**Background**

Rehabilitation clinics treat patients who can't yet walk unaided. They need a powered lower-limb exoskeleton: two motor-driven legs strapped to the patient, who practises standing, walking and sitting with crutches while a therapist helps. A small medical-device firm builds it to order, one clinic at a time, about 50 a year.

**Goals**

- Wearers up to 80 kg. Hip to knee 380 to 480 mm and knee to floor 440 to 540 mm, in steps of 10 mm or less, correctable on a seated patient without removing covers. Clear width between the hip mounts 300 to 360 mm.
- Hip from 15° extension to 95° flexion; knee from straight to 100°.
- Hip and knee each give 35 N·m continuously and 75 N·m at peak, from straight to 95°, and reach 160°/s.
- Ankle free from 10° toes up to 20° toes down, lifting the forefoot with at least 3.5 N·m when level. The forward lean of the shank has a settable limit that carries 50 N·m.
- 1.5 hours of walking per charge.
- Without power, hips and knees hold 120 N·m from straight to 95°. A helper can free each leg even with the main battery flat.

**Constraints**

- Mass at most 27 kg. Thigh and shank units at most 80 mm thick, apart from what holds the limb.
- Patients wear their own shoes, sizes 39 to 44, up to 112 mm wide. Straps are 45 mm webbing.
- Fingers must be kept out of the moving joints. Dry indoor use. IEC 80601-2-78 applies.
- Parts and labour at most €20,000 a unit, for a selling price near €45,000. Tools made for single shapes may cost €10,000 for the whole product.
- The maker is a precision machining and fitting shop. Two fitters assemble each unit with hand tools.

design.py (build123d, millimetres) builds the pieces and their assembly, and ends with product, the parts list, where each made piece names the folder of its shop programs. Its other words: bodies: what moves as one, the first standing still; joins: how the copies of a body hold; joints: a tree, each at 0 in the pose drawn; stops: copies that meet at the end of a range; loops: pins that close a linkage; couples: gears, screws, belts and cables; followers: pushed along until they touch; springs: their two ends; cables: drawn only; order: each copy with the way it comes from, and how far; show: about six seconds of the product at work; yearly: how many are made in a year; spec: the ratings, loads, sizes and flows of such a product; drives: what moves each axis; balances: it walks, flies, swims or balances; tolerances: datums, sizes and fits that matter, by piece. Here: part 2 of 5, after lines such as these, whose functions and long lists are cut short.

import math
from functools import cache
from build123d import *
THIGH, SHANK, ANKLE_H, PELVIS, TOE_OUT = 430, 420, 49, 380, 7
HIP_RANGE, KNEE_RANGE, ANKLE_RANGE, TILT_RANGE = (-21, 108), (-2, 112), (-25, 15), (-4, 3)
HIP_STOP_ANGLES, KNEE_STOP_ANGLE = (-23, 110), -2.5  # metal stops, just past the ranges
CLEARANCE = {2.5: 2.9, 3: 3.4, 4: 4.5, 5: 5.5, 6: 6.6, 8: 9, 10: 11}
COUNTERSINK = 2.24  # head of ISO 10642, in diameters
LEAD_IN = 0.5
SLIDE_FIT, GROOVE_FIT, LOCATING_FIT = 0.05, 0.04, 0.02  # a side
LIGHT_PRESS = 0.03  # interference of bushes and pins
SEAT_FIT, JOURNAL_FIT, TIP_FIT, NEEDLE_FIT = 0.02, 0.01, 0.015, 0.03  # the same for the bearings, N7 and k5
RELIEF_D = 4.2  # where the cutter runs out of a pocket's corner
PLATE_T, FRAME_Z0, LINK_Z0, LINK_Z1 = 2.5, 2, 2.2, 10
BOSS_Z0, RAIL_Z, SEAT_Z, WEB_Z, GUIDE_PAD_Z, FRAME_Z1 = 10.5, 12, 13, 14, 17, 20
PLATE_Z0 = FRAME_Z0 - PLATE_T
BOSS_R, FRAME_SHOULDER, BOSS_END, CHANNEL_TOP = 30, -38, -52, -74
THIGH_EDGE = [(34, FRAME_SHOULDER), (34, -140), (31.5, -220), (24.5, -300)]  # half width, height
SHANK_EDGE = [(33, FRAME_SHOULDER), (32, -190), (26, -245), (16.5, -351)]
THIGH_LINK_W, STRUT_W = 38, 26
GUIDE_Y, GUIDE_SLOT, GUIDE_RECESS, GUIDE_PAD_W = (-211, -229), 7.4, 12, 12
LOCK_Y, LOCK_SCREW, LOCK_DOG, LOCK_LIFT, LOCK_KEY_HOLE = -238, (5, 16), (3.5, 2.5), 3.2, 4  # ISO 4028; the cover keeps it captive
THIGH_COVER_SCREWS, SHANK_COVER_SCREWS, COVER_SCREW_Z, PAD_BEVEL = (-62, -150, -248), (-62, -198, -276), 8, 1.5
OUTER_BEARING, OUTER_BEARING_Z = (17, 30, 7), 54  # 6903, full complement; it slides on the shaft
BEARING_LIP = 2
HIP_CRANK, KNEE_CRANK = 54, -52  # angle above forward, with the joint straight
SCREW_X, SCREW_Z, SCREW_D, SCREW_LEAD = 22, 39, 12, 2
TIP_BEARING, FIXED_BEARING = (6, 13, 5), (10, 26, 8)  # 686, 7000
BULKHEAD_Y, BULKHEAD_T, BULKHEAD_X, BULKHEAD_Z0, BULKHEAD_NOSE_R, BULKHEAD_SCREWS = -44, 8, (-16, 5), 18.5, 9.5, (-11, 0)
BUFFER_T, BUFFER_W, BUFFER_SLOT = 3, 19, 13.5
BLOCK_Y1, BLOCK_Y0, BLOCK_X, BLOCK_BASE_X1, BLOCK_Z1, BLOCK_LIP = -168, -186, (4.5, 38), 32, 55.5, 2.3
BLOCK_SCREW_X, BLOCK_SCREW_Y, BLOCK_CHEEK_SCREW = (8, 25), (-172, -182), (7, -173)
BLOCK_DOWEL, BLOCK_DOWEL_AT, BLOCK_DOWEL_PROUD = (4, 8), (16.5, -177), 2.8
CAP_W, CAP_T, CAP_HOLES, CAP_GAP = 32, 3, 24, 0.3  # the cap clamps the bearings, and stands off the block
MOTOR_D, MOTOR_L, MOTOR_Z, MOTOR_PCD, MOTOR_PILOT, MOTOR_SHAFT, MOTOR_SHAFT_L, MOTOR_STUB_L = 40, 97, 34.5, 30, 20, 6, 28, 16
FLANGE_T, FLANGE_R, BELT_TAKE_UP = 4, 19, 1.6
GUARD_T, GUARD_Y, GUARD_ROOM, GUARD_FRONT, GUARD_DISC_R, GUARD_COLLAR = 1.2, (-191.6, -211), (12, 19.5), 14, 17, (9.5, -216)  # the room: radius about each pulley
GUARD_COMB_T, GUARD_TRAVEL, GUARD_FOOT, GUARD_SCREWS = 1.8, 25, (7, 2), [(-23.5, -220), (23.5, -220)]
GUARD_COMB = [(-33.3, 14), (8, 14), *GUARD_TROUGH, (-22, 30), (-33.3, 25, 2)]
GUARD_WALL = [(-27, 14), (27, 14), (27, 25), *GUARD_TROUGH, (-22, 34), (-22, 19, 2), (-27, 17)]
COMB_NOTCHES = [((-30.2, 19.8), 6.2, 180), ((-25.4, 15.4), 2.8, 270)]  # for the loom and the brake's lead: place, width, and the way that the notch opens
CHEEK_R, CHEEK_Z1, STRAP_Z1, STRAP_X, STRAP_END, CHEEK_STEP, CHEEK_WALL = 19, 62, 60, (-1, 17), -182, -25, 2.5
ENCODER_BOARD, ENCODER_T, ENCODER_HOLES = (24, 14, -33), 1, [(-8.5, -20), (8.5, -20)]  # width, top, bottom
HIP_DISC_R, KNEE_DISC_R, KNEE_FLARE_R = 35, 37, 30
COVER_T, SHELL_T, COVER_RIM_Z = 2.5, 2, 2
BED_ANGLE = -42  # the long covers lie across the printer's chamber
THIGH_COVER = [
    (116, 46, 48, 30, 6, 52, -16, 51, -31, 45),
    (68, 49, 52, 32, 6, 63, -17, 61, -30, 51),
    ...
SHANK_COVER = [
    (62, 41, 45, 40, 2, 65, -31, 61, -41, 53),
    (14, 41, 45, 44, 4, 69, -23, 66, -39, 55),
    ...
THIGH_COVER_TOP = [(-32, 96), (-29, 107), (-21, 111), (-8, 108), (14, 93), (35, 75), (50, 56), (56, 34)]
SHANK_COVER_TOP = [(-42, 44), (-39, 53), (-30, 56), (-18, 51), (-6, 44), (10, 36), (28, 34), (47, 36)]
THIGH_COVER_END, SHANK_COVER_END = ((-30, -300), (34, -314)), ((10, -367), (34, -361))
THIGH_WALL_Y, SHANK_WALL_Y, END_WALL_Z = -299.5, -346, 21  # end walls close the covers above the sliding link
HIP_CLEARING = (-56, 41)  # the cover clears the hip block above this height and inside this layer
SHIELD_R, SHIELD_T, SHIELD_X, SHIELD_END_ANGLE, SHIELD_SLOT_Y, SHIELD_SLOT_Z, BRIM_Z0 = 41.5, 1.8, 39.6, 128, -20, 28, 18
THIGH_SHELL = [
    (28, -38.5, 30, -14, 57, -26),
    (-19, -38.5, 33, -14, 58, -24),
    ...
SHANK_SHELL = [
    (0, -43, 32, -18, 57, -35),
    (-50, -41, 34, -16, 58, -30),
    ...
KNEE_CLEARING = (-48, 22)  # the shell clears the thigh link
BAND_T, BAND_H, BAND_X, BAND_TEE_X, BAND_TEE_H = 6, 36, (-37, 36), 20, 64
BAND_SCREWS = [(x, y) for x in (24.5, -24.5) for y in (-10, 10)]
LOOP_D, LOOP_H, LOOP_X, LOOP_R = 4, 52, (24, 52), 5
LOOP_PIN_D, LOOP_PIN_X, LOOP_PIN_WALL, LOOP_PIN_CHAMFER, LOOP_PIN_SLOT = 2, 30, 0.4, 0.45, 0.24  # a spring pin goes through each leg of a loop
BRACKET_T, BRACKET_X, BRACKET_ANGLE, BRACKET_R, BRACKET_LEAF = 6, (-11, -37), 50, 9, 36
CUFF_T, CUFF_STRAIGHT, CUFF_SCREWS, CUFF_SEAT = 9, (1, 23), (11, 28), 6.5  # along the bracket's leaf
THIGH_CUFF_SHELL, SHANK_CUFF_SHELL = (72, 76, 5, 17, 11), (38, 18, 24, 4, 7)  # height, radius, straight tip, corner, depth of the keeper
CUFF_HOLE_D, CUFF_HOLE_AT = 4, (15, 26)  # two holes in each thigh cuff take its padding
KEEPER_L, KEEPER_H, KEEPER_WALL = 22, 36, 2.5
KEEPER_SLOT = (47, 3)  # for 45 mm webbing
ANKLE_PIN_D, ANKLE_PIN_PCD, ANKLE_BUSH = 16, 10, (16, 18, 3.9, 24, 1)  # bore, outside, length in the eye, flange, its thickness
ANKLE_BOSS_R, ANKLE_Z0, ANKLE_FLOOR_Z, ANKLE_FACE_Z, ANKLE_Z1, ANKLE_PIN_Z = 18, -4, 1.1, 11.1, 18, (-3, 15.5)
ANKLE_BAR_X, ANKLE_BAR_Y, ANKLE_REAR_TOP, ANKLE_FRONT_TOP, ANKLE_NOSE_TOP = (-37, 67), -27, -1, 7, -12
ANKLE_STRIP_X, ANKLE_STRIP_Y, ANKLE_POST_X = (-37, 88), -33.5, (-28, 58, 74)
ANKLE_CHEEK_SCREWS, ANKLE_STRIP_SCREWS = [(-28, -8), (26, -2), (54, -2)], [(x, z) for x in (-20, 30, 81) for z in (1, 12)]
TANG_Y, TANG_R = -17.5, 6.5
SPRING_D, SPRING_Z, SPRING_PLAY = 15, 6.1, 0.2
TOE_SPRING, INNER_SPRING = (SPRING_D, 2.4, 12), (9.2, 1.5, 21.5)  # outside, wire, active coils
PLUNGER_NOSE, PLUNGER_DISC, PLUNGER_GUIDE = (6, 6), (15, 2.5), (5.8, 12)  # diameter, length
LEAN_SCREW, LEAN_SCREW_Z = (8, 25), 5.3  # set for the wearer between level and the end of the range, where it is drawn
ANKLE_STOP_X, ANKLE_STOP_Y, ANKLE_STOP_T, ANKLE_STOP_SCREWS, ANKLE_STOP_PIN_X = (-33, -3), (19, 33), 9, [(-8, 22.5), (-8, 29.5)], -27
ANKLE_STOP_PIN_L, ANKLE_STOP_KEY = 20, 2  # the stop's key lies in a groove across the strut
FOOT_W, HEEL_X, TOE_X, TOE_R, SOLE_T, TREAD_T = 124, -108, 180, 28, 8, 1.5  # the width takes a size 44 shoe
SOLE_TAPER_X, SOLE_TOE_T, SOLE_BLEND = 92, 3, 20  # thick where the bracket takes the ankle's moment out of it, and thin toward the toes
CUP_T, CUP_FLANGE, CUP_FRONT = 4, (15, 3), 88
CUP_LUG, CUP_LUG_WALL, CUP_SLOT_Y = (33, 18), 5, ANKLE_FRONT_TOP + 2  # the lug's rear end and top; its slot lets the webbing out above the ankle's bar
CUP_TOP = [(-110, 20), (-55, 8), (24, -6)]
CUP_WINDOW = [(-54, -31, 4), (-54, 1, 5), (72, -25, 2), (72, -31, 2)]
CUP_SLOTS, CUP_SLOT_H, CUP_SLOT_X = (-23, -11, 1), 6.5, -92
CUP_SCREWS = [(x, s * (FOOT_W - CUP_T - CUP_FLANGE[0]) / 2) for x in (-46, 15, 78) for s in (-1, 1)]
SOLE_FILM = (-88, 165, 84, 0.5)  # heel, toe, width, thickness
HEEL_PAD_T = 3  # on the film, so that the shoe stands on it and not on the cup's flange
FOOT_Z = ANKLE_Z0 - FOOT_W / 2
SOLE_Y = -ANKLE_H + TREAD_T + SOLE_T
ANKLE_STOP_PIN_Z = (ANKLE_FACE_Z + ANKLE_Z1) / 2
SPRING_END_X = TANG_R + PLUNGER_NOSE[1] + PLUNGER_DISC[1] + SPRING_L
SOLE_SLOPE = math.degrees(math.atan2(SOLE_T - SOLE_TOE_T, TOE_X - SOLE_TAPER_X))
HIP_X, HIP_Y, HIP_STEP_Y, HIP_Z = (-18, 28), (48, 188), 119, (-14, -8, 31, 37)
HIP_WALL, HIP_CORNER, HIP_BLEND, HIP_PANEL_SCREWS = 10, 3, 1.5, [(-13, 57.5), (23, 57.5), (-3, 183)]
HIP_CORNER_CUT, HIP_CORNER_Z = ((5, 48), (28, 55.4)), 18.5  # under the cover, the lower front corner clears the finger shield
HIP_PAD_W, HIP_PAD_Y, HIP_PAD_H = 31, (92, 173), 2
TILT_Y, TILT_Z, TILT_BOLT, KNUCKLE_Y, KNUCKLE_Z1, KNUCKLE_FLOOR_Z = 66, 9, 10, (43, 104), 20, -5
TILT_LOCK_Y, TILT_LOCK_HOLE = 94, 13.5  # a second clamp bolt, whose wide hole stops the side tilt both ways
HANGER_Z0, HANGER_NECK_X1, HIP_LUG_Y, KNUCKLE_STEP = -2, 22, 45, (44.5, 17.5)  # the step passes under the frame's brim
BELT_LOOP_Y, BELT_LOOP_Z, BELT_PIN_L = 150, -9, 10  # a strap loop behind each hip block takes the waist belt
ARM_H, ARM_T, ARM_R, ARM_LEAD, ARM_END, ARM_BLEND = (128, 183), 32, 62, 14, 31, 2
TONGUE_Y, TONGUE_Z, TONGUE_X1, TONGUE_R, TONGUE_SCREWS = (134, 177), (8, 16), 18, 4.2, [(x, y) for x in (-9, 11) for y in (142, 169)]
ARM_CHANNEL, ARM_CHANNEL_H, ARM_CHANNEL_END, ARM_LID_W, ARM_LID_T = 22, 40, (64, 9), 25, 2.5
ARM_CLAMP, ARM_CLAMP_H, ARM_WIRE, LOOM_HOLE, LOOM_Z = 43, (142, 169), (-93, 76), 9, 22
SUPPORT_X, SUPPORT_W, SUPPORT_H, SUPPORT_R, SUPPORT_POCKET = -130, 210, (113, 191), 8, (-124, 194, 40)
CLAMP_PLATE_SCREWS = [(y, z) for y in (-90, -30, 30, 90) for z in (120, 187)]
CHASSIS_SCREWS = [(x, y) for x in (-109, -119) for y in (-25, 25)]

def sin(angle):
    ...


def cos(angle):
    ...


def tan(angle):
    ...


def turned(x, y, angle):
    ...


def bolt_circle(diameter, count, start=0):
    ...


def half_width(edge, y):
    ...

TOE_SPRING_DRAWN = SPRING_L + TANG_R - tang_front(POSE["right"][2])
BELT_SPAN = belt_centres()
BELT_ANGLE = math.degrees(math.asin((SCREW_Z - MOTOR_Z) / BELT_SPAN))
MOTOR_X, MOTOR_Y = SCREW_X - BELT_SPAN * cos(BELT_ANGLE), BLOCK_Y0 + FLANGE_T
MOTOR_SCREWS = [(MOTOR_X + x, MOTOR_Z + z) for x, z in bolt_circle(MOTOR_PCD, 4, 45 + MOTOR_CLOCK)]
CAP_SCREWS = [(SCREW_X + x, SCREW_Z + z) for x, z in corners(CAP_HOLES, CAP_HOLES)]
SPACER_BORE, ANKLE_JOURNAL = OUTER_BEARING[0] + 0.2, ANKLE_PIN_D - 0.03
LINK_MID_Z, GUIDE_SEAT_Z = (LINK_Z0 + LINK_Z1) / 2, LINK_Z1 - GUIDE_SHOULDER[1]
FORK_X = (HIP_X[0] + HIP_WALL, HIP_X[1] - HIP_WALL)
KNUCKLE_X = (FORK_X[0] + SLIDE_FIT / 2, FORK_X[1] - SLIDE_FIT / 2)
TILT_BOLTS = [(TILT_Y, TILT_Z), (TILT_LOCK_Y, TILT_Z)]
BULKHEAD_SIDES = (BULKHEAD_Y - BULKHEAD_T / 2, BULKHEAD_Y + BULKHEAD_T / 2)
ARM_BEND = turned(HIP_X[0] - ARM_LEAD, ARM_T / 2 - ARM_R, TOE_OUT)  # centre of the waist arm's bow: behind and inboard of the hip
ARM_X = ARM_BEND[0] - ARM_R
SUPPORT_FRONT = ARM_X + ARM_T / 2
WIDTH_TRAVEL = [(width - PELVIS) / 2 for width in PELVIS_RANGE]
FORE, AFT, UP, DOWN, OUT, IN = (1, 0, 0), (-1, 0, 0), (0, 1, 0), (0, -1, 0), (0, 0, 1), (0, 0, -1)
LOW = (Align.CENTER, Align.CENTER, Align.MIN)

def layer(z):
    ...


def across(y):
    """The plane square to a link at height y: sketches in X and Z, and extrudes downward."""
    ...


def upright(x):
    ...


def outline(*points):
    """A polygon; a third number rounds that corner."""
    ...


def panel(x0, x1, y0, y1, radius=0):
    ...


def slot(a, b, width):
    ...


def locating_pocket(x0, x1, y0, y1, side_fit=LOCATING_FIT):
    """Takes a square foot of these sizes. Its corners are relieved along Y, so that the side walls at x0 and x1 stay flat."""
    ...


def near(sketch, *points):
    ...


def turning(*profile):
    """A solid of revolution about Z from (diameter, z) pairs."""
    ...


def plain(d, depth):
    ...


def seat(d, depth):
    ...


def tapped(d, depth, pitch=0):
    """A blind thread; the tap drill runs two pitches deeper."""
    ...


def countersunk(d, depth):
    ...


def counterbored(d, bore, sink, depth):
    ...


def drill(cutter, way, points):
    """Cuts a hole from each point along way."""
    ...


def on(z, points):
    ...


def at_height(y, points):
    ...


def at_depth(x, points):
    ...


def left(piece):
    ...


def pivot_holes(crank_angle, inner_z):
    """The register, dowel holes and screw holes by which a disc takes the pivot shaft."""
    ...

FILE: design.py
@cache
def make_screw_block_right():
    (x0, x1), waist = BLOCK_X, SCREW_Z - CAP_W / 2
    with BuildPart() as block:
        with BuildSketch(across(BLOCK_Y1)):
            add(outline((x0, SEAT_Z), (BLOCK_BASE_X1, SEAT_Z), (x1, waist, 5), (x1, BLOCK_Z1, 6), (0, BLOCK_Z1, 1.5), (0, MOTOR_Z), (x0, MOTOR_Z)))
            with Locations((MOTOR_X, MOTOR_Z)):
                Circle(MOTOR_D / 2 + BELT_TAKE_UP / 2 + 0.2, mode=Mode.SUBTRACT)
        extrude(amount=BLOCK_Y1 - MOTOR_Y)
        with BuildSketch(across(MOTOR_Y)) as flange:
            add(outline((x0, SEAT_Z), (BLOCK_BASE_X1, SEAT_Z), (x1, waist, 5), (x1, BLOCK_Z1, 6), (0, BLOCK_Z1, 1.5), (0, MOTOR_Z), (x0, MOTOR_Z)))
            with Locations((MOTOR_X, MOTOR_Z)):
                Circle(FLANGE_R)
            fillet(near(flange, (x0, MOTOR_Z - 6), (0, MOTOR_Z + 13)), 2.5)
            for x, z, width in [(MOTOR_X, MOTOR_Z, MOTOR_PILOT + 0.2), *[(x, z, CLEARANCE[3]) for x, z in MOTOR_SCREWS]]:  # the motor slides to tension the belt
                add(slot((x - BELT_TAKE_UP / 2, z), (x + BELT_TAKE_UP / 2, z), width), mode=Mode.SUBTRACT)
        extrude(amount=FLANGE_T)
        drill(seat(FIXED_BEARING[1], 2 * FIXED_BEARING[2] - CAP_GAP), UP, [(SCREW_X, BLOCK_Y0, SCREW_Z)])
        drill(plain(FIXED_BEARING[1] - 2 * BEARING_LIP, BLOCK_Y1 - BLOCK_Y0), UP, [(SCREW_X, BLOCK_Y0, SCREW_Z)])
        drill(tapped(3, 6.5), UP, at_height(BLOCK_Y0, CAP_SCREWS))
        drill(tapped(4, 8.2), OUT, [(x, y, SEAT_Z) for x in BLOCK_SCREW_X for y in BLOCK_SCREW_Y])
        drill(tapped(5, 7), IN, [(*BLOCK_CHEEK_SCREW, BLOCK_Z1)])
        drill(plain(BLOCK_DOWEL[0] - LIGHT_PRESS, BLOCK_DOWEL[1] - BLOCK_DOWEL_PROUD + 1), OUT, [(*BLOCK_DOWEL_AT, SEAT_Z)])
    return block.part


def make_screw_block_left():
    return left(make_screw_block_right())


def make_bearing_cap():
    with BuildPart() as cap:
        with BuildSketch():
            RectangleRounded(CAP_W, CAP_W, 4)
            Circle(FIXED_BEARING[1] / 2 - BEARING_LIP, mode=Mode.SUBTRACT)
            with GridLocations(CAP_HOLES, CAP_HOLES, 2, 2):
                Circle(CLEARANCE[3] / 2, mode=Mode.SUBTRACT)
        extrude(amount=CAP_T)
    return cap.part


def make_buffer():
    with BuildPart() as buffer:
        with BuildSketch():
            add(panel(-BUFFER_W / 2 - 3, BUFFER_W / 2 - 3, -BUFFER_W / 2, BUFFER_W / 2, 1))
            add(slot((0, 0), (BUFFER_W, 0), BUFFER_SLOT - 1), mode=Mode.SUBTRACT)
        extrude(amount=BUFFER_T)
    return buffer.part


def round_pulleys(grown):
    """The outline that wraps both pulleys, so much larger than the guard's room."""
    small, large = (r + grown for r in GUARD_ROOM)
    lean = math.degrees(math.asin((large - small) / BELT_SPAN))
    flanks = [[Vector(x, z) + Vector(turned(0, s * r, BELT_ANGLE + s * lean)) for x, z, r in ((MOTOR_X, MOTOR_Z, small), (SCREW_X, SCREW_Z, large))] for s in (1, -1)]
    with BuildSketch() as wrap:
        add(outline(*[(p.X, p.Y) for p in flanks[0] + flanks[1][::-1]]))
        with Locations((MOTOR_X, MOTOR_Z)):
            Circle(small)
        with Locations((SCREW_X, SCREW_Z)):
            Circle(large)
        add(panel(GUARD_FRONT, 70, 0, 70), mode=Mode.SUBTRACT)
    return wrap.sketch


def comb():
    """The guard's upper wall. The mouths of its notches are a little narrow, so that the leads snap in."""
    with BuildSketch() as wall:
        add(outline(*GUARD_COMB))
        for at, width, way in COMB_NOTCHES:
            with Locations(at):
                Circle(width / 2, mode=Mode.SUBTRACT)
            add(slot(at, tuple(Vector(at) + Vector(turned(15, 0, way)))[:2], 0.75 * width), mode=Mode.SUBTRACT)
    return wall.sketch


@cache
def make_belt_guard_right():
    (top, end), (collar, collar_end), (width, thick) = GUARD_Y, GUARD_COLLAR, GUARD_FOOT
    with BuildPart() as guard:
        with BuildSketch(across(top)):
            add(comb())
        extrude(amount=GUARD_COMB_T)
        with BuildSketch(across(top)):
            add(round_pulleys(GUARD_T))
        extrude(amount=top - end)
        with BuildSketch(across(top)):
            add(round_pulleys(0))
        extrude(amount=top - end, mode=Mode.SUBTRACT)
        with BuildSketch(across(end)):
            add(outline(*GUARD_WALL))
            add(round_pulleys(GUARD_T))
            with Locations((SCREW_X, SCREW_Z)):
                Circle(GUARD_DISC_R)
        extrude(amount=GUARD_COMB_T)
        with BuildSketch(across(end)):  # a collar round the large pulley's hub
            with Locations((SCREW_X, SCREW_Z)):
                Circle(collar + GUARD_T)
        extrude(amount=end - collar_end)
        with BuildSketch(layer(WEB_Z)):
            for x, y in GUARD_SCREWS:
                add(outline((x - width / 2, end), (x + width / 2, end), (x + width / 2, y - width / 2, 2), (x - width / 2, y - width / 2, 2)))
        extrude(amount=thick)
        with BuildSketch(across(top)):  # it slides on over the frame's pad
            add(panel(-GUIDE_PAD_W / 2 - 0.4, GUIDE_PAD_W / 2 + 0.4, 0, GUIDE_PAD_Z + GUARD_T))
        extrude(amount=top - collar_end, mode=Mode.SUBTRACT)
        drill(plain(2 * collar, end - collar_end), DOWN, [(SCREW_X, end, SCREW_Z)])
        drill(plain(CLEARANCE[3], thick), OUT, on(WEB_Z, GUARD_SCREWS))
    return guard.part


def make_belt_guard_left():
    return left(make_belt_guard_right())


@cache
def make_cheek_right():
    (x0, x1), z0, r = STRAP_X, OUTER_BEARING_Z, CHEEK_R
    rear, knee = BULKHEAD_X[0] - CHEEK_WALL, BULKHEAD_SIDES[0] - RELIEF_D / 2 - CHEEK_WALL
    with BuildPart() as cheek:
        with BuildSketch(layer(z0)):
            Circle(r)
            add(outline((r, 0), (x1, knee), (x1, STRAP_END, 3), (x0, STRAP_END, 3), (x0, knee - 12, 10), (rear, knee, 4), (rear, BULKHEAD_SIDES[1] + CHEEK_WALL, 10), (BULKHEAD_X[0], CHEEK_STEP, 20), (-r, 0)))
        extrude(amount=CHEEK_Z1 - z0)
        with BuildSketch(layer(STRAP_Z1)):
            add(panel(-30, 30, STRAP_END, CHEEK_STEP))
        extrude(amount=CHEEK_Z1 - STRAP_Z1, mode=Mode.SUBTRACT)
        with BuildSketch(layer(CHEEK_Z1 - 3.5)):  # room for the encoder's socket
            add(panel(-5.5, 5.5, ENCODER_BOARD[2] - 4, CHEEK_STEP + 1, 2.5))
        extrude(amount=3.5, mode=Mode.SUBTRACT)
        with BuildSketch(layer(z0)):  # a pocket over the bulkhead, a rebate on the screw block
            add(locating_pocket(*BULKHEAD_X, *BULKHEAD_SIDES, SLIDE_FIT))
            add(panel(-30, 30, STRAP_END, BLOCK_Y1 + SLIDE_FIT))
        extrude(amount=BLOCK_Z1 - z0, mode=Mode.SUBTRACT)
        drill(seat(OUTER_BEARING[1] - SEAT_FIT, OUTER_BEARING[2]), OUT, [(0, 0, z0)])
        drill(plain(OUTER_BEARING[1] - 2 * BEARING_LIP, CHEEK_Z1 - z0), OUT, [(0, 0, z0)])
        drill(plain(2.5, CHEEK_Z1 - z0), IN, on(CHEEK_Z1, ENCODER_HOLES))
        drill(countersunk(4, 6), IN, [(x, BULKHEAD_Y, STRAP_Z1) for x in BULKHEAD_SCREWS])
        drill(countersunk(5, 6), IN, [(*BLOCK_CHEEK_SCREW, STRAP_Z1)])
    return cheek.part


def make_cheek_left():
    return left(make_cheek_right())


# ================================================================ covers
def wall_section(y, curve, tail, thickness):
    """The cut through a cover's wall at height y: a smooth curve, then a flat tail if there is one. The room lies to the left."""

    def inward(a, b):
        return Vector(a.Z - b.Z, 0, b.X - a.X).normalized() * thickness

    outer = [Vector(x, y, z) for x, z in curve]
    inner = [p + inward(outer[max(k - 1, 0)], outer[min(k + 1, len(outer) - 1)]) for k, p in enumerate(outer)]
    inner[0] = Vector(inner[0].X, y, outer[0].Z)
    steps = list(range(len(outer)))
    ends = [outer[-1], inner[-1]]
    if tail:
        edge = Vector(tail[0], y, tail[1])
        ends[1:1] = [edge, edge + inward(outer[-1], edge)]
    return Wire([Edge.make_spline(outer, parameters=steps), *[Edge.make_line(a, b) for a, b in zip(ends, ends[1:])],
                 Edge.make_spline(inner[::-1], parameters=steps), Edge.make_line(inner[0], outer[0])])


def cover_curve(rim, wide, wide_z, crown, high, crease, crease_z):
    flank = [(wide - (wide - rim) * (1 - t) ** 2, COVER_RIM_Z + (wide_z - COVER_RIM_Z) * t) for t in (0, 0.3, 0.6, 0.85)]
    corner = [(crown + (wide - crown) * cos(a) ** 0.75, wide_z + (high - wide_z) * sin(a) ** 0.75) for a in (5, 22, 42, 62, 79)]
    top = [(crown, high), ((crown + crease) / 2, high - (high - crease_z) / 4), (crease, crease_z)]
    return flank + corner + top


def cover_section(y, *sizes):
    return wall_section(y, cover_curve(*sizes[:7]), sizes[7:], COVER_T)


def shell_curve(rear, turn_z, level, high, front):
    stop = math.degrees(math.acos(max(level - front, 0) / (level - rear)))
    wall = [(rear, COVER_RIM_Z + (turn_z - COVER_RIM_Z) * t) for t in (0, 0.35, 0.7)]
    bend = [(level - (level - rear) * cos(stop * t), turn_z + (high - turn_z) * sin(stop * t)) for t in (0, 0.2, 0.4, 0.6, 0.8, 1)]
    run = max(front - level, 0)
    return wall + [(x + run * (k / 5) ** 3, z) for k, (x, z) in enumerate(bend)]


def between_rows(rows, y, column):
    return half_width([(row[column], row[0]) for row in rows], y)


def end_walls(cover_rows, shell_rows, y):
    """The parts of an end wall that belong to the cover and to the shell."""
    rim, wide, wide_z, crown, high, crease, crease_z = (between_rows(cover_rows, y, column) for column in range(1, 8))
    rear, turn_z, level, top, front = (between_rows(shell_rows, y, column) for column in range(1, 6))
    ahead = cover_curve(rim, wide - 0.8, wide_z, crown, high - 1.7, crease, crease_z - 1.7)
    behind = shell_curve(rear + 0.7, turn_z, level, top - 1.2, front)
    walls = []
    for points, span in ((ahead, (front + 1, 60)), (behind, (-60, front - 1.5))):
        with BuildPart() as wall:
            with BuildSketch(across(y)):
                add(outline(*points, (points[-1][0], COVER_RIM_Z)))
                add(panel(*span, END_WALL_Z, 70), mode=Mode.INTERSECT)
            extrude(amount=SHELL_T)
        walls.append(wall.part)
    return walls


def screw_pads(side, edge, heights, wall_x):
    """Pads that bridge from a cover's wall to the edge of the frame."""
    with BuildPart() as pads:
        with BuildSketch(layer(COVER_RIM_Z + 1)):
            for y in heights:
                add(outline(*[(side * half_width(edge, y + d), y + d) for d in (-6, 6)], *[(wall_x(y + d), y + d) for d in (6, -6)]))
        extrude(amount=2 * (COVER_SCREW_Z - COVER_RIM_Z - 1))
    return pads.part


def cover_screw_seats(side, edge, heights):
    return [(side * (half_width(edge, y) + 2.5), y, COVER_SCREW_Z) for y in heights]


def cover_screw_holes(side, edge, heights):
    seats = cover_screw_seats(side, edge, heights)
    drill(plain(CLEARANCE[3], 4), (-side, 0, 0), seats)
    drill(plain(6.5, 30), (side, 0, 0), seats)


def finger_shield(rows):
    """A wall round the sweep of the hip's crank and rods. It hangs from the cover, down to the frame's brim."""
    outer, low, heel = SHIELD_R + SHIELD_T, FRAME_Z1 + 0.5, HIP_CLEARING[0] - SHELL_T
    bend = -math.degrees(math.acos(SHIELD_X / SHIELD_R)) / 3
    flank = [(SHIELD_X, SHIELD_SLOT_Y), (SHIELD_X, heel), (60, heel), (60, HIP_CLEARING[0] - 0.2), (SHIELD_X + SHIELD_T, HIP_CLEARING[0] - 0.2), (SHIELD_X + SHIELD_T, SHIELD_SLOT_Y)]
    skins = []
    for y, rim, wide, wide_z, crown, high, crease, crease_z, edge, edge_z in rows[1:6]:  # half way through the cover's wall
        curve = [Vector(x, y, z) for x, z in cover_curve(rim - 1, wide - 1, wide_z, crown, high - 1.2, crease, crease_z - 1.2)]
        rest = [curve[-1], Vector(edge, y, edge_z - 1.4), Vector(edge, y, COVER_RIM_Z), curve[0]]
        skins.append(Wire([Edge.make_spline(curve, parameters=list(range(len(curve)))), *[Edge.make_line(a, b) for a, b in zip(rest, rest[1:])]]))
    with BuildPart() as shield:
        with BuildSketch(layer(SHIELD_SLOT_Z)):
            with BuildLine():
                arcs = [CenterArc((0, 0), r, bend, SHIELD_END_ANGLE - bend) for r in (SHIELD_R, outer)]
                Line(arcs[0] @ 1, arcs[1] @ 1)
                Polyline(arcs[0] @ 0, flank[0], flank[-1], arcs[1] @ 0)
            make_face()
        extrude(amount=50)
        with BuildSketch(layer(low)):
            add(outline(*flank))
        extrude(amount=50)
        with BuildSketch(layer(COVER_SCREW_Z)):
            add(panel(SHIELD_X, 60, heel, HIP_CLEARING[0] - 0.2))
        extrude(amount=low - COVER_SCREW_Z)
        add(Solid.make_loft(skins), mode=Mode.INTERSECT)
    return shield.part


def lock_screw_end(link_w):
    return link_w / 2 - LOCK_DOG[1] + LOCK_SCREW[1]


def leg_cover(rows, top, end, wall, edge, screws, link_w, clearing=None):
    with BuildPart() as cover:
        add(Solid.make_loft([cover_section(*row) for row in rows]))
        add(wall)
        with BuildSketch():  # the top sweeps up to a tip at the rear
            with BuildLine():
                Spline(*top)
                Polyline(top[-1], (70, top[-1][1]), (70, 130), (-60, 130), (-60, top[0][1]), top[0])
            make_face()
            add(outline(*end, (60, end[1][1]), (60, -400), (-40, -400), (-40, end[0][1])))
        extrude(amount=80, mode=Mode.SUBTRACT)
        if clearing:
            with BuildSketch(upright(-60)):
                add(outline((clearing[0], 0), (130, 0), (130, clearing[1]), (*clearing, 10)))
            extrude(amount=130, mode=Mode.SUBTRACT)
            add(finger_shield(rows))
        heights = [clearing[0] if clearing else BOSS_END, *range(-70, edge[-1][1], -20), edge[-1][1]]
        with BuildSketch(layer(COVER_RIM_Z + 0.3)):  # a lip closes the gap to the frame
            add(outline(*[(half_width(edge, y) + 0.6, y) for y in (heights[0], *[p[1] for p in edge[1:]])], *[(between_rows(rows, y, 1) - 1, y) for y in heights[::-1]]))
        extrude(amount=1.8)
        add(screw_pads(1, edge, screws, lambda y: between_rows(rows, y, 1) - 0.3))
        cover_screw_holes(1, edge, screws)
        x, z = half_width(edge, screws[0]) - 1, 2 * COVER_SCREW_Z - COVER_RIM_Z
        with BuildSketch(across(screws[0])):  # the upper pad is bevelled, to slip in under the carriage
            add(outline((x, z), (x + PAD_BEVEL + 2, z), (x, z - PAD_BEVEL - 2)))
        extrude(amount=7, both=True, mode=Mode.SUBTRACT)
        keeper, half = lock_screw_end(link_w) + LOCK_LIFT, LOCK_SCREW[0] / 2 + 0.5
        with BuildSketch(layer(COVER_RIM_Z + 0.5)):  # a pad stops the length clamp screw once it has let go of the link
            add(panel(keeper, between_rows(rows, LOCK_Y, 1) - 1.2, LOCK_Y - half - 1.5, LOCK_Y + half + 0.5))
        extrude(amount=2 * (LINK_MID_Z - COVER_RIM_Z))
        with BuildSketch():
            add(panel(0, keeper, LOCK_Y - half, LOCK_Y + half))
        extrude(amount=WEB_Z, mode=Mode.SUBTRACT)
        drill(plain(LOCK_KEY_HOLE, 30), FORE, [(keeper, LOCK_Y, LINK_MID_Z)])
    with BuildPart() as slanted:
        add(cover.part, rotation=(0, 0, BED_ANGLE))
    return slanted.part


def rear_shell(rows, wall, edge, screws, end=None, clearing=None):
    with BuildPart() as shell:
        add(Solid.make_loft([wall_section(row[0], shell_curve(*row[1:]), None, -SHELL_T) for row in rows]))
        add(wall)
        if end:
            with BuildSketch():
                add(outline(*end, (60, end[1][1]), (60, -400), (-40, -400), (-40, end[0][1])))
            extrude(amount=80, mode=Mode.SUBTRACT)
        if clearing:
            with BuildSketch(upright(-60)):
                add(outline((clearing[0], 0), (20, 0), (20, clearing[1]), (*clearing, 8)))
            extrude(amount=60, mode=Mode.SUBTRACT)
        add(screw_pads(-1, edge, screws, lambda y: between_rows(rows, y, 1) + 0.8))
        cover_screw_holes(-1, edge, screws)
    return shell.part


@cache
def make_thigh_cover_right():
    return leg_cover(THIGH_COVER, THIGH_COVER_TOP, THIGH_COVER_END, end_walls(THIGH_COVER, THIGH_SHELL, THIGH_WALL_Y)[0], THIGH_EDGE, THIGH_COVER_SCREWS, THIGH_LINK_W, HIP_CLEARING)


def make_thigh_cover_left():
    return left(make_thigh_cover_right())


@cache
def make_shank_cover_right():
    return leg_cover(SHANK_COVER, SHANK_COVER_TOP, SHANK_COVER_END, end_walls(SHANK_COVER, SHANK_SHELL, SHANK_WALL_Y)[0], SHANK_EDGE, SHANK_COVER_SCREWS, STRUT_W)


def make_shank_cover_left():
    return left(make_shank_cover_right())


@cache
def make_thigh_shell_right():
    return rear_shell(THIGH_SHELL, end_walls(THIGH_COVER, THIGH_SHELL, THIGH_WALL_Y)[1], THIGH_EDGE, THIGH_COVER_SCREWS, end=THIGH_COVER_END)


def make_thigh_shell_left():
    return left(make_thigh_shell_right())


@cache
def make_shank_shell_right():
    return rear_shell(SHANK_SHELL, end_walls(SHANK_COVER, SHANK_SHELL, SHANK_WALL_Y)[1], SHANK_EDGE, SHANK_COVER_SCREWS, clearing=KNEE_CLEARING)


def make_shank_shell_left():
    return left(make_shank_shell_right())


# ================================================================ cuffs
BAND_Z0 = PLATE_Z0 - BAND_T
LOOP_Z = PLATE_Z0 - BAND_T / 2
LOOP_SOCKET = (LOOP_D + 0.1, BAND_X[1] - LOOP_X[0] + 0.5)
LOOP_PINS = [(LOOP_PIN_X, s * LOOP_H / 2) for s in (-1, 1)]
BELT_LOOP_X = HIP_X[0] + BAND_X[1]  # the waist belt's loop points rearward from here
BELT_PINS = [(BELT_LOOP_X - x, BELT_LOOP_Y + y) for x, y in LOOP_PINS]
LEAF_WAY, LEAF_INSIDE = (-cos(BRACKET_ANGLE), 0, -sin(BRACKET_ANGLE)), (sin(BRACKET_ANGLE), 0, -cos(BRACKET_ANGLE))
LEAF_OUTSIDE = tuple(-Vector(LEAF_INSIDE))
BEND_CENTRE = Vector(BRACKET_X[1], 0, BAND_Z0 - BRACKET_T - BRACKET_R)
LEAF_ROOT = BEND_CENTRE - Vector(LEAF_INSIDE) * BRACKET_R  # where the leaf's face toward the wearer begins


def make_cuff_band():
    (x0, x1), h, tee = BAND_X, BAND_H / 2, BAND_TEE_H / 2
    with BuildPart() as band:
        with BuildSketch(layer(BAND_Z0)):
            add(outline((x0, -h, 3), (BAND_TEE_X, -h, 5), (BAND_TEE_X, -tee, 3), (x1, -tee, 2), (x1, tee, 2), (BAND_TEE_X, tee, 3), (BAND_TEE_X, h, 5), (x0, h, 3)))
        extrude(amount=BAND_T)
        drill(countersunk(4, BAND_T), OUT, on(BAND_Z0, BAND_SCREWS[:2]))
        drill(plain(CLEARANCE[4], BAND_T), OUT, on(BAND_Z0, BAND_SCREWS[2:]))
        drill(plain(*LOOP_SOCKET), AFT, [(x1, y, LOOP_Z) for _, y in LOOP_PINS])
        drill(plain(LOOP_PIN_D, BAND_T), OUT, on(BAND_Z0, LOOP_PINS))
    return band.part


def make_strap_loop():
    (x0, x1), h = LOOP_X, LOOP_H / 2
    with BuildPart() as loop:
        with BuildLine():
            FilletPolyline((x0, -h), (x1, -h), (x1, h), (x0, h), radius=LOOP_R)
        with BuildSketch(Plane((x0, -h, 0), z_dir=FORE)):
            Circle(LOOP_D / 2)
        sweep()
        drill(plain(LOOP_PIN_D, 2 * LOOP_D), IN, on(LOOP_D, LOOP_PINS))
    return loop.part


def bent_strip(start, heading, moves, thickness):
    """A strip in a sketch: its left face starts at start, and runs straight (length) or turns left (radius, angle; a negative angle turns right)."""
    here, faces = Vector(*start), ([], [])
    for move in moves:
        way, normal = Vector(*turned(1, 0, heading)), Vector(*turned(0, 1, heading))
        for face, offset in zip(faces, (0, thickness)):
            p = here - normal * offset
            if isinstance(move, tuple):
                centre = here + normal * (move[0] if move[1] > 0 else -move[0] - thickness)
                face.append(Edge.make_three_point_arc(p, *[centre + (p - centre).rotate(Axis.Z, move[1] * t) for t in (0.5, 1)]))
            else:
                face.append(Edge.make_line(p, p + way * move))
        here, heading = faces[0][-1] @ 1, heading + (move[1] if isinstance(move, tuple) else 0)
    ends = [Edge.make_line(faces[0][k] @ t, faces[1][k] @ t) for k, t in ((0, 0), (-1, 1))]
    face = Face(Wire([*faces[0], *faces[1], *ends]))
    return face if face.normal_at().Z > 0 else -face


def on_leaf(along, y=0, depth=0):
    return LEAF_ROOT + Vector(LEAF_WAY) * along + Vector(LEAF_INSIDE) * depth + Vector(0, y, 0)


def leaf_screws(depth):
    return [on_leaf(along, y, depth) for along in CUFF_SCREWS for _, y in BAND_SCREWS[:2]]

def make_cuff_bracket():
    with BuildPart() as bracket:
        with BuildSketch(across(BAND_H / 2)):
            add(bent_strip((BRACKET_X[0], BAND_Z0 - BRACKET_T), 180, [BRACKET_X[0] - BRACKET_X[1], (BRACKET_R, BRACKET_ANGLE), BRACKET_LEAF], BRACKET_T))
        extrude(amount=BAND_H)
        drill(plain(CLEARANCE[4], BRACKET_T), IN, on(BAND_Z0, BAND_SCREWS[2:]))
        drill(plain(4, BRACKET_T), LEAF_INSIDE, leaf_screws(-BRACKET_T))
    return bracket.part


def cuff_shell(height, radius, tip, corner, deep):
    (start, bend), (width, gap) = CUFF_STRAIGHT, KEEPER_SLOT
    face, leaf = on_leaf(start, depth=CUFF_T), Plane(on_leaf(start), x_dir=LEAF_WAY, z_dir=LEAF_INSIDE)
    with BuildPart() as shell:
        with BuildSketch(across(height / 2)):
            add(bent_strip((face.X, face.Z), 180 + BRACKET_ANGLE, [bend - start, (radius, 90 - BRACKET_ANGLE), tip], CUFF_T))
        extrude(amount=height)
        end = shell.part.bounding_box().min
        with BuildSketch(leaf):
            add(panel(0, 200, -height / 2, height / 2, corner))
        extrude(amount=100, both=True, mode=Mode.INTERSECT)
        with BuildSketch(across(BAND_H / 2)):  # a wedge beds the shell on the leaf, out to the leaf's end
            add(outline(*[(p.X, p.Z) for p in (on_leaf(bend - 2), on_leaf(BRACKET_LEAF), on_leaf(BRACKET_LEAF + 5, depth=CUFF_T - 1), on_leaf(bend - 2, depth=2))]))
        extrude(amount=BAND_H)
        with BuildSketch(layer(end.Z + 1)):  # the strap's keeper
            side = [(end.X + CUFF_T - 0.2, width / 2 + KEEPER_WALL), (end.X - gap - KEEPER_WALL, width / 2 + KEEPER_WALL, 1), (end.X - deep, KEEPER_H / 2, 1)]
            add(outline(*side, *[(x, -y, *rounding) for x, y, *rounding in side[::-1]]))
            add(panel(end.X - gap - 0.2, end.X - 0.2, -width / 2, width / 2, 0.8), mode=Mode.SUBTRACT)
        extrude(amount=KEEPER_L)
        drill(plain(COUNTERSINK * 4 + 0.4, CUFF_T), LEAF_INSIDE, leaf_screws(CUFF_SEAT))
        drill(countersunk(4, CUFF_T), LEAF_OUTSIDE, leaf_screws(CUFF_SEAT))
    return shell.part


def make_thigh_cuff():
    along, y = CUFF_HOLE_AT
    with BuildPart() as shell:
        add(cuff_shell(*THIGH_CUFF_SHELL))
        drill(plain(CUFF_HOLE_D, CUFF_T), LEAF_INSIDE, [on_leaf(along, s * y) for s in (-1, 1)])
    return shell.part


def make_shank_cuff():
    return cuff_shell(*SHANK_CUFF_SHELL)


# ================================================================ ankle and foot
def ankle_bar():
    """The bar with its boss, the outline of the cheek."""
    (x0, x1), r = ANKLE_BAR_X, ANKLE_BOSS_R
    with BuildSketch() as bar:
        add(outline((x0, ANKLE_BAR_Y, 2), (x1, ANKLE_BAR_Y, 2), (x1, ANKLE_FRONT_TOP, 2), (0, ANKLE_FRONT_TOP), (0, ANKLE_REAR_TOP), (x0, ANKLE_REAR_TOP, 2)))
        Circle(r)
        fillet(near(bar, (-r, ANKLE_REAR_TOP), (r, ANKLE_FRONT_TOP)), 3.5)
    return bar.sketch


def spring_pocket():
    """Mostly in the bracket, and the rest in the cheek. The spring stands on its front wall, whose corners are relieved."""
    half, inset = SPRING_D / 2 + SPRING_PLAY, RELIEF_D / 2 * cos(45) - 0.05
    with BuildSketch() as pocket:
        add(outline((TANG_R, TANG_Y - half, 2.2), (SPRING_END_X, TANG_Y - half), (SPRING_END_X, TANG_Y + half), (TANG_R, TANG_Y + half, 2.2)))
        with Locations(*[(SPRING_END_X - inset, TANG_Y + s * (half - inset)) for s in (-1, 1)]):
            Circle(RELIEF_D / 2)
    return pocket.sketch


@cache
def make_ankle_bracket_right():
    (x0, x1), (rear, front, nose), half = ANKLE_STRIP_X, ANKLE_POST_X, STRUT_W / 2
    room = SPRING_D / 2 + SPRING_PLAY
    with BuildPart() as bracket:
        with BuildSketch(layer(ANKLE_Z0)) as side:
            add(ankle_bar())
            add(outline((x0, SOLE_Y), (x1, SOLE_Y), (x1, ANKLE_STRIP_Y, 2), (nose, ANKLE_STRIP_Y, 3.5), (nose, ANKLE_NOSE_TOP, 3), (x0, ANKLE_NOSE_TOP)))
            add(panel(rear, front, ANKLE_STRIP_Y, ANKLE_BAR_Y, 3.1), mode=Mode.SUBTRACT)
            fillet(near(side, (ANKLE_BAR_X[1], ANKLE_NOSE_TOP)), 3.5)
        extrude(amount=ANKLE_FACE_Z - ANKLE_Z0)
        with BuildSketch(layer(ANKLE_FACE_Z)):  # the strip that stands on the sole plate
            add(outline((x0, SOLE_Y), (x1, SOLE_Y), (x1, ANKLE_STRIP_Y, 2), (x0, ANKLE_STRIP_Y)))
        extrude(amount=ANKLE_Z1 - ANKLE_FACE_Z)
        with BuildSketch(layer(ANKLE_FLOOR_Z)):  # the strut swings here, clear of both flanks
            Circle(half + 0.5)
            up, down = -ANKLE_RANGE[1] - 3, -ANKLE_RANGE[0] + 3
            add(outline(turned(half, 0, up), turned(half, 30, up), turned(-half, 30, down), turned(-half, 0, down)))
            add(outline((-half, TANG_Y - room, 2.2), (half, TANG_Y - room), (half, 0), (-half, 0)))
        extrude(amount=ANKLE_Z1, mode=Mode.SUBTRACT)
        with BuildSketch(layer(SPRING_Z - room)):
            add(spring_pocket())
        extrude(amount=2 * room, mode=Mode.SUBTRACT)
        drill(seat(ANKLE_PIN_D, ANKLE_FLOOR_Z - ANKLE_Z0), IN, [(0, 0, ANKLE_FLOOR_Z)])
        drill(plain(5, ANKLE_FACE_Z - ANKLE_Z0), IN, on(ANKLE_FACE_Z, ANKLE_CHEEK_SCREWS))
        drill(plain(LEAN_SCREW[0], -x0 - half), FORE, [(x0, TANG_Y, LEAN_SCREW_Z)])
        drill(plain(4, ANKLE_STRIP_Y - SOLE_Y), UP, at_height(SOLE_Y, ANKLE_STRIP_SCREWS))
    return bracket.part


def make_ankle_bracket_left():
    return left(make_ankle_bracket_right())


@cache
def make_ankle_cheek_right():
    with BuildPart() as cheek:
        with BuildSketch(layer(ANKLE_FACE_Z)):
            add(ankle_bar())
        extrude(amount=ANKLE_Z1 - ANKLE_FACE_Z)
        with BuildSketch(layer(ANKLE_FACE_Z)):
            add(spring_pocket())
        extrude(amount=SPRING_Z + SPRING_D / 2 + SPRING_PLAY - ANKLE_FACE_Z, mode=Mode.SUBTRACT)
        drill(seat(ANKLE_PIN_D, ANKLE_PIN_Z[1] - ANKLE_FACE_Z), OUT, [(0, 0, ANKLE_FACE_Z)])
        drill(countersunk(3, 4), IN, on(ANKLE_Z1, bolt_circle(ANKLE_PIN_PCD, 3, 90)))
        drill(countersunk(5, ANKLE_Z1 - ANKLE_FACE_Z), IN, on(ANKLE_Z1, ANKLE_CHEEK_SCREWS))
    return cheek.part


def make_ankle_cheek_left():
    return left(make_ankle_cheek_right())


def make_ankle_pin():
    length = ANKLE_PIN_Z[1] - ANKLE_PIN_Z[0]
    with BuildPart() as pin:
        Cylinder((ANKLE_JOURNAL) / 2, length, align=LOW)
        chamfer(pin.edges().filter_by(GeomType.CIRCLE), LEAD_IN)
        drill(tapped(3, 6.5), IN, on(length, bolt_circle(ANKLE_PIN_PCD, 3, 90)))
    return pin.part


def make_ankle_stop():
    """Drawn about its middle height, so that it serves both sides."""
    half = (ANKLE_STOP_Y[1] - ANKLE_STOP_Y[0]) / 2
    with BuildPart() as stop:
        with BuildSketch(layer(LINK_Z1 - ANKLE_STOP_KEY)):
            add(panel(ANKLE_STOP_X[0], STRUT_W / 2, -half, half, 1))
        extrude(amount=ANKLE_STOP_KEY + ANKLE_STOP_T)
        with BuildSketch(layer(LINK_Z1)):
            add(panel(ANKLE_STOP_X[1], STRUT_W, -STRUT_W, STRUT_W))
        extrude(amount=ANKLE_STOP_T, mode=Mode.SUBTRACT)
        drill(plain(CLEARANCE[3], ANKLE_STOP_KEY + ANKLE_STOP_T), IN, [(x, y - sum(ANKLE_STOP_Y) / 2, LINK_Z1 + ANKLE_STOP_T) for x, y in ANKLE_STOP_SCREWS])
        drill(plain(5, 2 * half), DOWN, [(ANKLE_STOP_PIN_X, half, ANKLE_STOP_PIN_Z)])
    return stop.part


def coil_spring(outside, wire):
    with BuildPart() as spring:
        Cylinder(outside / 2, TOE_SPRING_DRAWN, align=LOW)
        Hole(outside / 2 - wire)
    return spring.part


def make_toe_spring():
    return coil_spring(*TOE_SPRING[:2])


def make_inner_toe_spring():
    return coil_spring(*INNER_SPRING[:2])


def make_spring_plunger():
    """The springs stand on z = 0; the nose below it rides on the tang."""
    (nose, reach), (disc, thick), (guide, length), c = PLUNGER_NOSE, PLUNGER_DISC, PLUNGER_GUIDE, LEAD_IN
    tip = -thick - reach
    with BuildPart() as plunger:
        add(turning((0, tip), (nose - 2 * c, tip), (nose, tip + c), (nose, -thick), (disc, -thick), (disc, 0), (guide, 0), (guide, length - c), (guide - 2 * c, length), (0, length)))
    return plunger.part


def heel_outline(front, inset=0, toe_r=0):
    half = FOOT_W / 2 - inset
    with BuildSketch() as plan:
        add(outline((HEEL_X + FOOT_W / 2, -half), (front, -half, toe_r), (front, half, toe_r), (HEEL_X + FOOT_W / 2, half)))
        with Locations((HEEL_X + FOOT_W / 2, 0)):
            Circle(half)
    return plan.sketch


def sole_outline():
    with BuildSketch() as plan:
        with Locations((0, FOOT_Z)):
            add(heel_outline(TOE_X, 0, TOE_R))
        add(panel(*ANKLE_STRIP_X, FOOT_Z, ANKLE_Z1, 1.5))
        for x, radius in zip(ANKLE_STRIP_X, (4, SOLE_BLEND)):
            fillet(near(plan, (x, ANKLE_Z0)), radius)
    return plan.sketch


@cache
def make_sole_plate_right():
    with BuildPart() as plate:
        with BuildSketch(across(SOLE_Y)):
            add(sole_outline())
        extrude(amount=SOLE_T)
        with BuildSketch():
            add(outline((SOLE_TAPER_X, SOLE_Y), (2 * TOE_X, SOLE_Y), (2 * TOE_X, SOLE_Y - (2 * TOE_X - SOLE_TAPER_X) * tan(SOLE_SLOPE))))
        extrude(amount=2 * FOOT_W, both=True, mode=Mode.SUBTRACT)
        drill(countersunk(4, SOLE_T), UP, at_height(SOLE_Y - SOLE_T, ANKLE_STRIP_SCREWS))
        drill(plain(3, SOLE_T), DOWN, [(x, SOLE_Y, FOOT_Z + z) for x, z in CUP_SCREWS])
    return plate.part


def make_sole_plate_left():
    return left(make_sole_plate_right())


def make_tread():
    with BuildPart() as tread:
        with BuildSketch(across(TREAD_T / 2)):
            add(sole_outline())
        extrude(amount=TREAD_T)
    return tread.part


def make_heel_pad():
    heel, _, width, _ = SOLE_FILM
    with BuildPart() as pad:
        with BuildSketch():
            with Locations((heel + width / 2, 0)):
                Circle(width / 2)
            add(outline((heel + width / 2, -width / 2), (CUP_FRONT, -width / 2, 8), (CUP_FRONT, width / 2, 8), (heel + width / 2, width / 2)))
        extrude(amount=HEEL_PAD_T)
    return pad.part


def make_heel_cup():
    (lug_x, lug_top), (width, gap), top = CUP_LUG, KEEPER_SLOT, CUP_TOP[0][1]
    slot_end = CUP_FRONT - CUP_LUG_WALL
    with BuildPart() as cup:
        with BuildSketch(across(top)):
            add(heel_outline(CUP_FRONT))
            add(heel_outline(CUP_FRONT + 1, CUP_T), mode=Mode.SUBTRACT)
        extrude(amount=top - SOLE_Y)
        with BuildSketch(across(SOLE_Y + CUP_FLANGE[1])):
            add(heel_outline(CUP_FRONT))
            add(heel_outline(CUP_FRONT + 1, CUP_FLANGE[0]), mode=Mode.SUBTRACT)
        extrude(amount=CUP_FLANGE[1])
        with BuildSketch():  # the sides fall from the heel, and rise to a strap lug at the instep
            add(outline((CUP_TOP[0][0], SOLE_Y), (CUP_FRONT + 1, SOLE_Y), (CUP_FRONT + 1, lug_top, 6), (lug_x, lug_top, 6), (*CUP_TOP[2], 12), (*CUP_TOP[1], 200), CUP_TOP[0]))
            add(panel(slot_end - width, slot_end, CUP_SLOT_Y, CUP_SLOT_Y + gap, 0.8), mode=Mode.SUBTRACT)
            add(outline(*CUP_WINDOW), mode=Mode.SUBTRACT)
            for y in CUP_SLOTS:
                add(slot((HEEL_X - 10, y), (CUP_SLOT_X - CUP_SLOT_H / 2, y), CUP_SLOT_H), mode=Mode.SUBTRACT)
        extrude(amount=FOOT_W, both=True, mode=Mode.INTERSECT)
        drill(countersunk(3, CUP_FLANGE[1]), DOWN, at_height(SOLE_Y + CUP_FLANGE[1], CUP_SCREWS))
    return cup.part


# ================================================================ hip and waist
def flexion_stop(x):
    """The height at x of the thigh frame's front flank, with the hip on its flexion stop."""
    (x0, y0), (x1, y1) = (turned(*point, HIP_STOP_ANGLES[1]) for point in ((BOSS_R, 0), THIGH_EDGE[0]))
    return y0 + (y1 - y0) * (x - x0) / (x1 - x0)


@cache
def make_hip_hanger_right():
    (x0, x1), (y0, y1) = KNUCKLE_X, KNUCKLE_Y
    with BuildPart() as hanger:
        with BuildSketch(layer(HANGER_Z0)) as blank:
            Circle(HIP_DISC_R)
            add(outline((HIP_X[0], 0), (HANGER_NECK_X1, 0), (HANGER_NECK_X1, y0 - 3), (x1, y0 + 1, 4.2), (x1, y1, 4), (x0, y1, 4), (x0, y0, 4.2), (HIP_X[0], y0, 3)))
            fillet(near(blank, (HIP_X[0], 30), (HANGER_NECK_X1, 27)), 10)
        extrude(amount=LINK_Z1 - HANGER_Z0)
        with BuildSketch(layer(LINK_Z1)):  # the knuckle: its slanted end stops the hip's flexion, its rear flank the extension
            add(outline((x0, flexion_stop(x0), 3), (x1, flexion_stop(x1), 2), (x1, y1, 4), (x0, y1, 4)))
        extrude(amount=KNUCKLE_Z1 - LINK_Z1)
        with BuildSketch(layer(KNUCKLE_STEP[1])):
            add(panel(*HIP_X, 0, KNUCKLE_STEP[0]))
        extrude(amount=KNUCKLE_Z1, mode=Mode.SUBTRACT)
        pivot_holes(HIP_CRANK, HANGER_Z0)
        drill(plain(TILT_BOLT + 0.2, x1 - x0), FORE, [(x0, TILT_Y, TILT_Z)])
        drill(plain(TILT_LOCK_HOLE, x1 - x0), FORE, [(x0, TILT_LOCK_Y, TILT_Z + (TILT_LOCK_Y - TILT_Y) * sin(sum(TILT_RANGE) / 2))])
    return hanger.part


def make_hip_hanger_left():
    return left(make_hip_hanger_right())


def hip_corner():
    (x0, y0), (x1, y1) = HIP_CORNER_CUT
    return outline((x0, y0), (x1, y1), (x1, y0))


@cache
def make_hip_block_right():
    (x0, x1), (y0, y1), (inner, lower, face, _) = HIP_X, HIP_Y, HIP_Z
    with BuildPart() as block:
        with BuildSketch(layer(inner)):
            add(panel(x0, x1, y0, y1, HIP_CORNER))
        extrude(amount=face - inner)
        with BuildSketch(layer(inner)):
            add(panel(x0, x1, y0, HIP_STEP_Y))
        extrude(amount=lower - inner, mode=Mode.SUBTRACT)
        fillet(block.faces().sort_by(Axis.Z)[0].edges().sort_by(Axis.Y)[1:], HIP_BLEND)
        with BuildSketch(layer(KNUCKLE_FLOOR_Z)):  # the fork of the hanger; its cheeks, like all faces that fit, are masked from the paint
            add(panel(*FORK_X, y0 - 10, KNUCKLE_Y[1] + 6, 6.5))
        extrude(amount=face, mode=Mode.SUBTRACT)
        with BuildSketch(layer(TONGUE_Z[0])):  # seat of the arm's tongue, and the loom's way down
            add(panel(x0 - 10, x1 - 5, TONGUE_Y[0] - SLIDE_FIT, TONGUE_Y[1] + SLIDE_FIT, 4.5))
            add(panel(*FORK_X, KNUCKLE_Y[0], TONGUE_Y[1]))
        extrude(amount=face, mode=Mode.SUBTRACT)
        with BuildSketch(layer(TONGUE_Z[0] - TONGUE_R)):  # relief for the tongue's root
            add(panel(x0 - 10, x0 + TONGUE_R, TONGUE_Y[0] - 4, TONGUE_Y[1] + 4, 4.1))
        extrude(amount=face, mode=Mode.SUBTRACT)
        with BuildSketch(layer(HIP_CORNER_Z)):
            add(hip_corner())
        extrude(amount=face, mode=Mode.SUBTRACT)
        drill(tapped(6, 10), IN, on(TONGUE_Z[0], TONGUE_SCREWS))
        drill(plain(TILT_BOLT + 0.2, HIP_WALL), FORE, at_depth(x0, TILT_BOLTS))
        drill(plain(TILT_BOLT, HIP_WALL), AFT, at_depth(x1, TILT_BOLTS))
        drill(plain(*LOOP_SOCKET), FORE, [(x0, y, BELT_LOOP_Z) for _, y in BELT_PINS])
        drill(plain(LOOP_PIN_D, BELT_PIN_L + 1), OUT, on(inner, BELT_PINS))
        for x, y in HIP_PANEL_SCREWS:
            start = inner if y > HIP_STEP_Y else lower
            drill(counterbored(3, 6.5, face - 26 - start, face - start), OUT, [(x, y, start)])
    return block.part


def make_hip_block_left():
    return left(make_hip_block_right())


@cache
def make_hip_panel_right():
    (x0, x1), (y0, y1), (_, _, face, outer) = HIP_X, HIP_Y, HIP_Z
    middle, slope = (x0 + x1) / 2, math.degrees(math.atan2(HIP_PAD_H, HIP_PAD_Y[1] - HIP_PAD_Y[0]))
    with BuildPart() as cover:
        with BuildSketch(layer(face)):
            add(panel(x0, x1, y0, y1, HIP_CORNER))
        extrude(amount=outer - face)
        fillet(cover.faces().sort_by(Axis.Z)[-1].edges(), 2.5)
        crest = Plane((middle, HIP_PAD_Y[0], outer), x_dir=FORE, z_dir=(0, -sin(slope), cos(slope)))
        for drop in (0, HIP_PAD_H + 0.5):  # a raised pad that fades out downward
            with BuildSketch(crest.offset(-drop)):
                add(panel(-HIP_PAD_W / 2 + 2 - drop, HIP_PAD_W / 2 - 2 + drop, -8 - drop, HIP_PAD_Y[1] - HIP_PAD_Y[0] - 2 + drop, 3 + drop))
        loft()
        with BuildSketch(layer(face)):
            add(hip_corner())
        extrude(amount=outer - face, mode=Mode.SUBTRACT)
        drill(plain(4, 4.6), OUT, on(face, HIP_PANEL_SCREWS))
    return cover.part


def make_hip_panel_left():
    return left(make_hip_panel_right())


def arm_strip(width, start, end):
    """The plan of the waist arm, so wide, from start behind the hip block to end beside the robot's middle."""
    x, z = turned(HIP_X[0] - start, ARM_T / 2 - width / 2, TOE_OUT)
    return bent_strip((x, z), 180 + TOE_OUT, [ARM_LEAD - start, (ARM_R - width / 2, 90 - TOE_OUT), PELVIS / 2 + ARM_BEND[1] - end], width)


def toed(x, y, z):
    """A point of the hip block in the waist arm's coordinates."""
    x, z = turned(x, z, TOE_OUT)
    return x, y, z


ARM_LID_SCREWS = [(ARM_X, ARM_CHANNEL_END[0] - 6 - PELVIS / 2), turned(HIP_X[0] - 5.5, ARM_T / 2 - 6, TOE_OUT)]


def arm_lid_outline(play):
    with BuildSketch() as plan:
        add(arm_strip(ARM_LID_W + 2 * play, 1.2 - play, ARM_CHANNEL_END[0] - 12 - play))
        ends = plan.vertices().sort_by(Axis.Y)[:2] + plan.vertices().sort_by(Axis.X)[-2:]
        fillet(ends, 3.2 + play)
    return plan.sketch


@cache
def make_waist_arm_right():
    y0, y1 = ARM_H
    with BuildPart() as arm:
        with BuildSketch(across(y1)):
            add(arm_strip(ARM_T, 0, ARM_END))
        extrude(amount=y1 - y0)
        fillet([edge for edge in arm.edges().filter_by(Axis.Y, reverse=True) if abs(edge.length - ARM_T) > 0.01], ARM_BLEND)
        (z0, z1), root, flare = TONGUE_Z, HIP_X[0], TONGUE_R + 1
        tongue = [(root - 1, z0 - flare, 0), (root, z0 - flare, 0), (root, z0, TONGUE_R), (TONGUE_X1, z0, 0), (TONGUE_X1, z1, 0), (root, z1, TONGUE_R), (root, z1 + flare, 0), (root - 1, z1 + flare, 0)]
        with BuildSketch(across(TONGUE_Y[1])):
            add(outline(*[(*turned(x, z, TOE_OUT), radius) for x, z, radius in tongue]))
        extrude(amount=TONGUE_Y[1] - TONGUE_Y[0])
        with BuildSketch(across(y0 + ARM_CHANNEL_H)) as channel:
            add(arm_strip(ARM_CHANNEL, ARM_CHANNEL_END[1], ARM_CHANNEL_END[0]))
            fillet(channel.vertices().sort_by(Axis.Y)[:2], 8.5)
            fillet(channel.vertices().sort_by(Axis.X)[-2:], TONGUE_R)
        extrude(amount=ARM_CHANNEL_H, mode=Mode.SUBTRACT)
        with BuildSketch(across(y0 + ARM_LID_T + 0.1)):
            add(arm_lid_outline(0.3))
        extrude(amount=ARM_LID_T + 0.1, mode=Mode.SUBTRACT)
        drill(tapped(3, 6.5), UP, at_height(y0 + ARM_LID_T + 0.1, ARM_LID_SCREWS))
        drill(plain(LOOM_HOLE, y1 - y0 - ARM_CHANNEL_H), DOWN, [(ARM_WIRE[0], y1, ARM_WIRE[1] - PELVIS / 2)])
        drill(plain(LOOM_HOLE, ARM_CHANNEL_END[1] + 11), toed(-1, 0, 0), [toed(HIP_X[0] + 5, sum(TONGUE_Y) / 2, LOOM_Z)])
        drill(plain(CLEARANCE[6], TONGUE_Z[1] - TONGUE_Z[0]), toed(0, 0, -1), [toed(x, y, TONGUE_Z[1]) for x, y in TONGUE_SCREWS])
        drill(tapped(8, 14), AFT, [(SUPPORT_FRONT, y, ARM_CLAMP - PELVIS / 2) for y in ARM_CLAMP_H])
    return arm.part


def make_waist_arm_left():
    return left(make_waist_arm_right())


@cache
def make_arm_lid_right():
    with BuildPart() as lid:
        with BuildSketch(across(ARM_H[0] + ARM_LID_T + 0.1)):
            add(arm_lid_outline(0))
        extrude(amount=ARM_LID_T)
        drill(countersunk(3, ARM_LID_T), UP, at_height(ARM_H[0] + 0.1, ARM_LID_SCREWS))
    return lid.part


def make_arm_lid_left():
    return left(make_arm_lid_right())


def loom_slots():
    with BuildSketch() as slots:
        for s in (-1, 1):
            add(slot(*[(ARM_WIRE[0], s * (ARM_WIRE[1] + travel)) for travel in WIDTH_TRAVEL], LOOM_HOLE))
    return slots.sketch


def support_outline():
    (z0, z1), half = SUPPORT_H, SUPPORT_W / 2
    return outline((-half, z0, SUPPORT_R), (half, z0, SUPPORT_R), (half, z1, 2), (-half, z1, 2))


def make_back_support():
    (floor, length, height), middle = SUPPORT_POCKET, sum(ARM_H) / 2
    with BuildPart() as support:
        with BuildSketch(upright(SUPPORT_X)):
            add(support_outline())
        extrude(amount=SUPPORT_FRONT - SUPPORT_X)
        with BuildSketch(upright(SUPPORT_FRONT - ARM_T - 0.2)):  # the waist arms slide here
            add(panel(-SUPPORT_W, SUPPORT_W, ARM_H[0] - 0.15, ARM_H[1] + 0.15))
        extrude(amount=ARM_T + 1, mode=Mode.SUBTRACT)
        with BuildSketch(upright(floor)):
            add(panel(-length / 2, length / 2, middle - height / 2, middle + height / 2, 11))
        extrude(amount=ARM_T, mode=Mode.SUBTRACT)
        with BuildSketch(layer(ARM_H[1])):
            add(loom_slots())
        extrude(amount=SUPPORT_H[1], mode=Mode.SUBTRACT)
        drill(tapped(4, 9.5), AFT, at_depth(SUPPORT_FRONT, CLAMP_PLATE_SCREWS))
        drill(tapped(5, 11.5), IN, on(SUPPORT_H[1], CHASSIS_SCREWS))
    return support.part
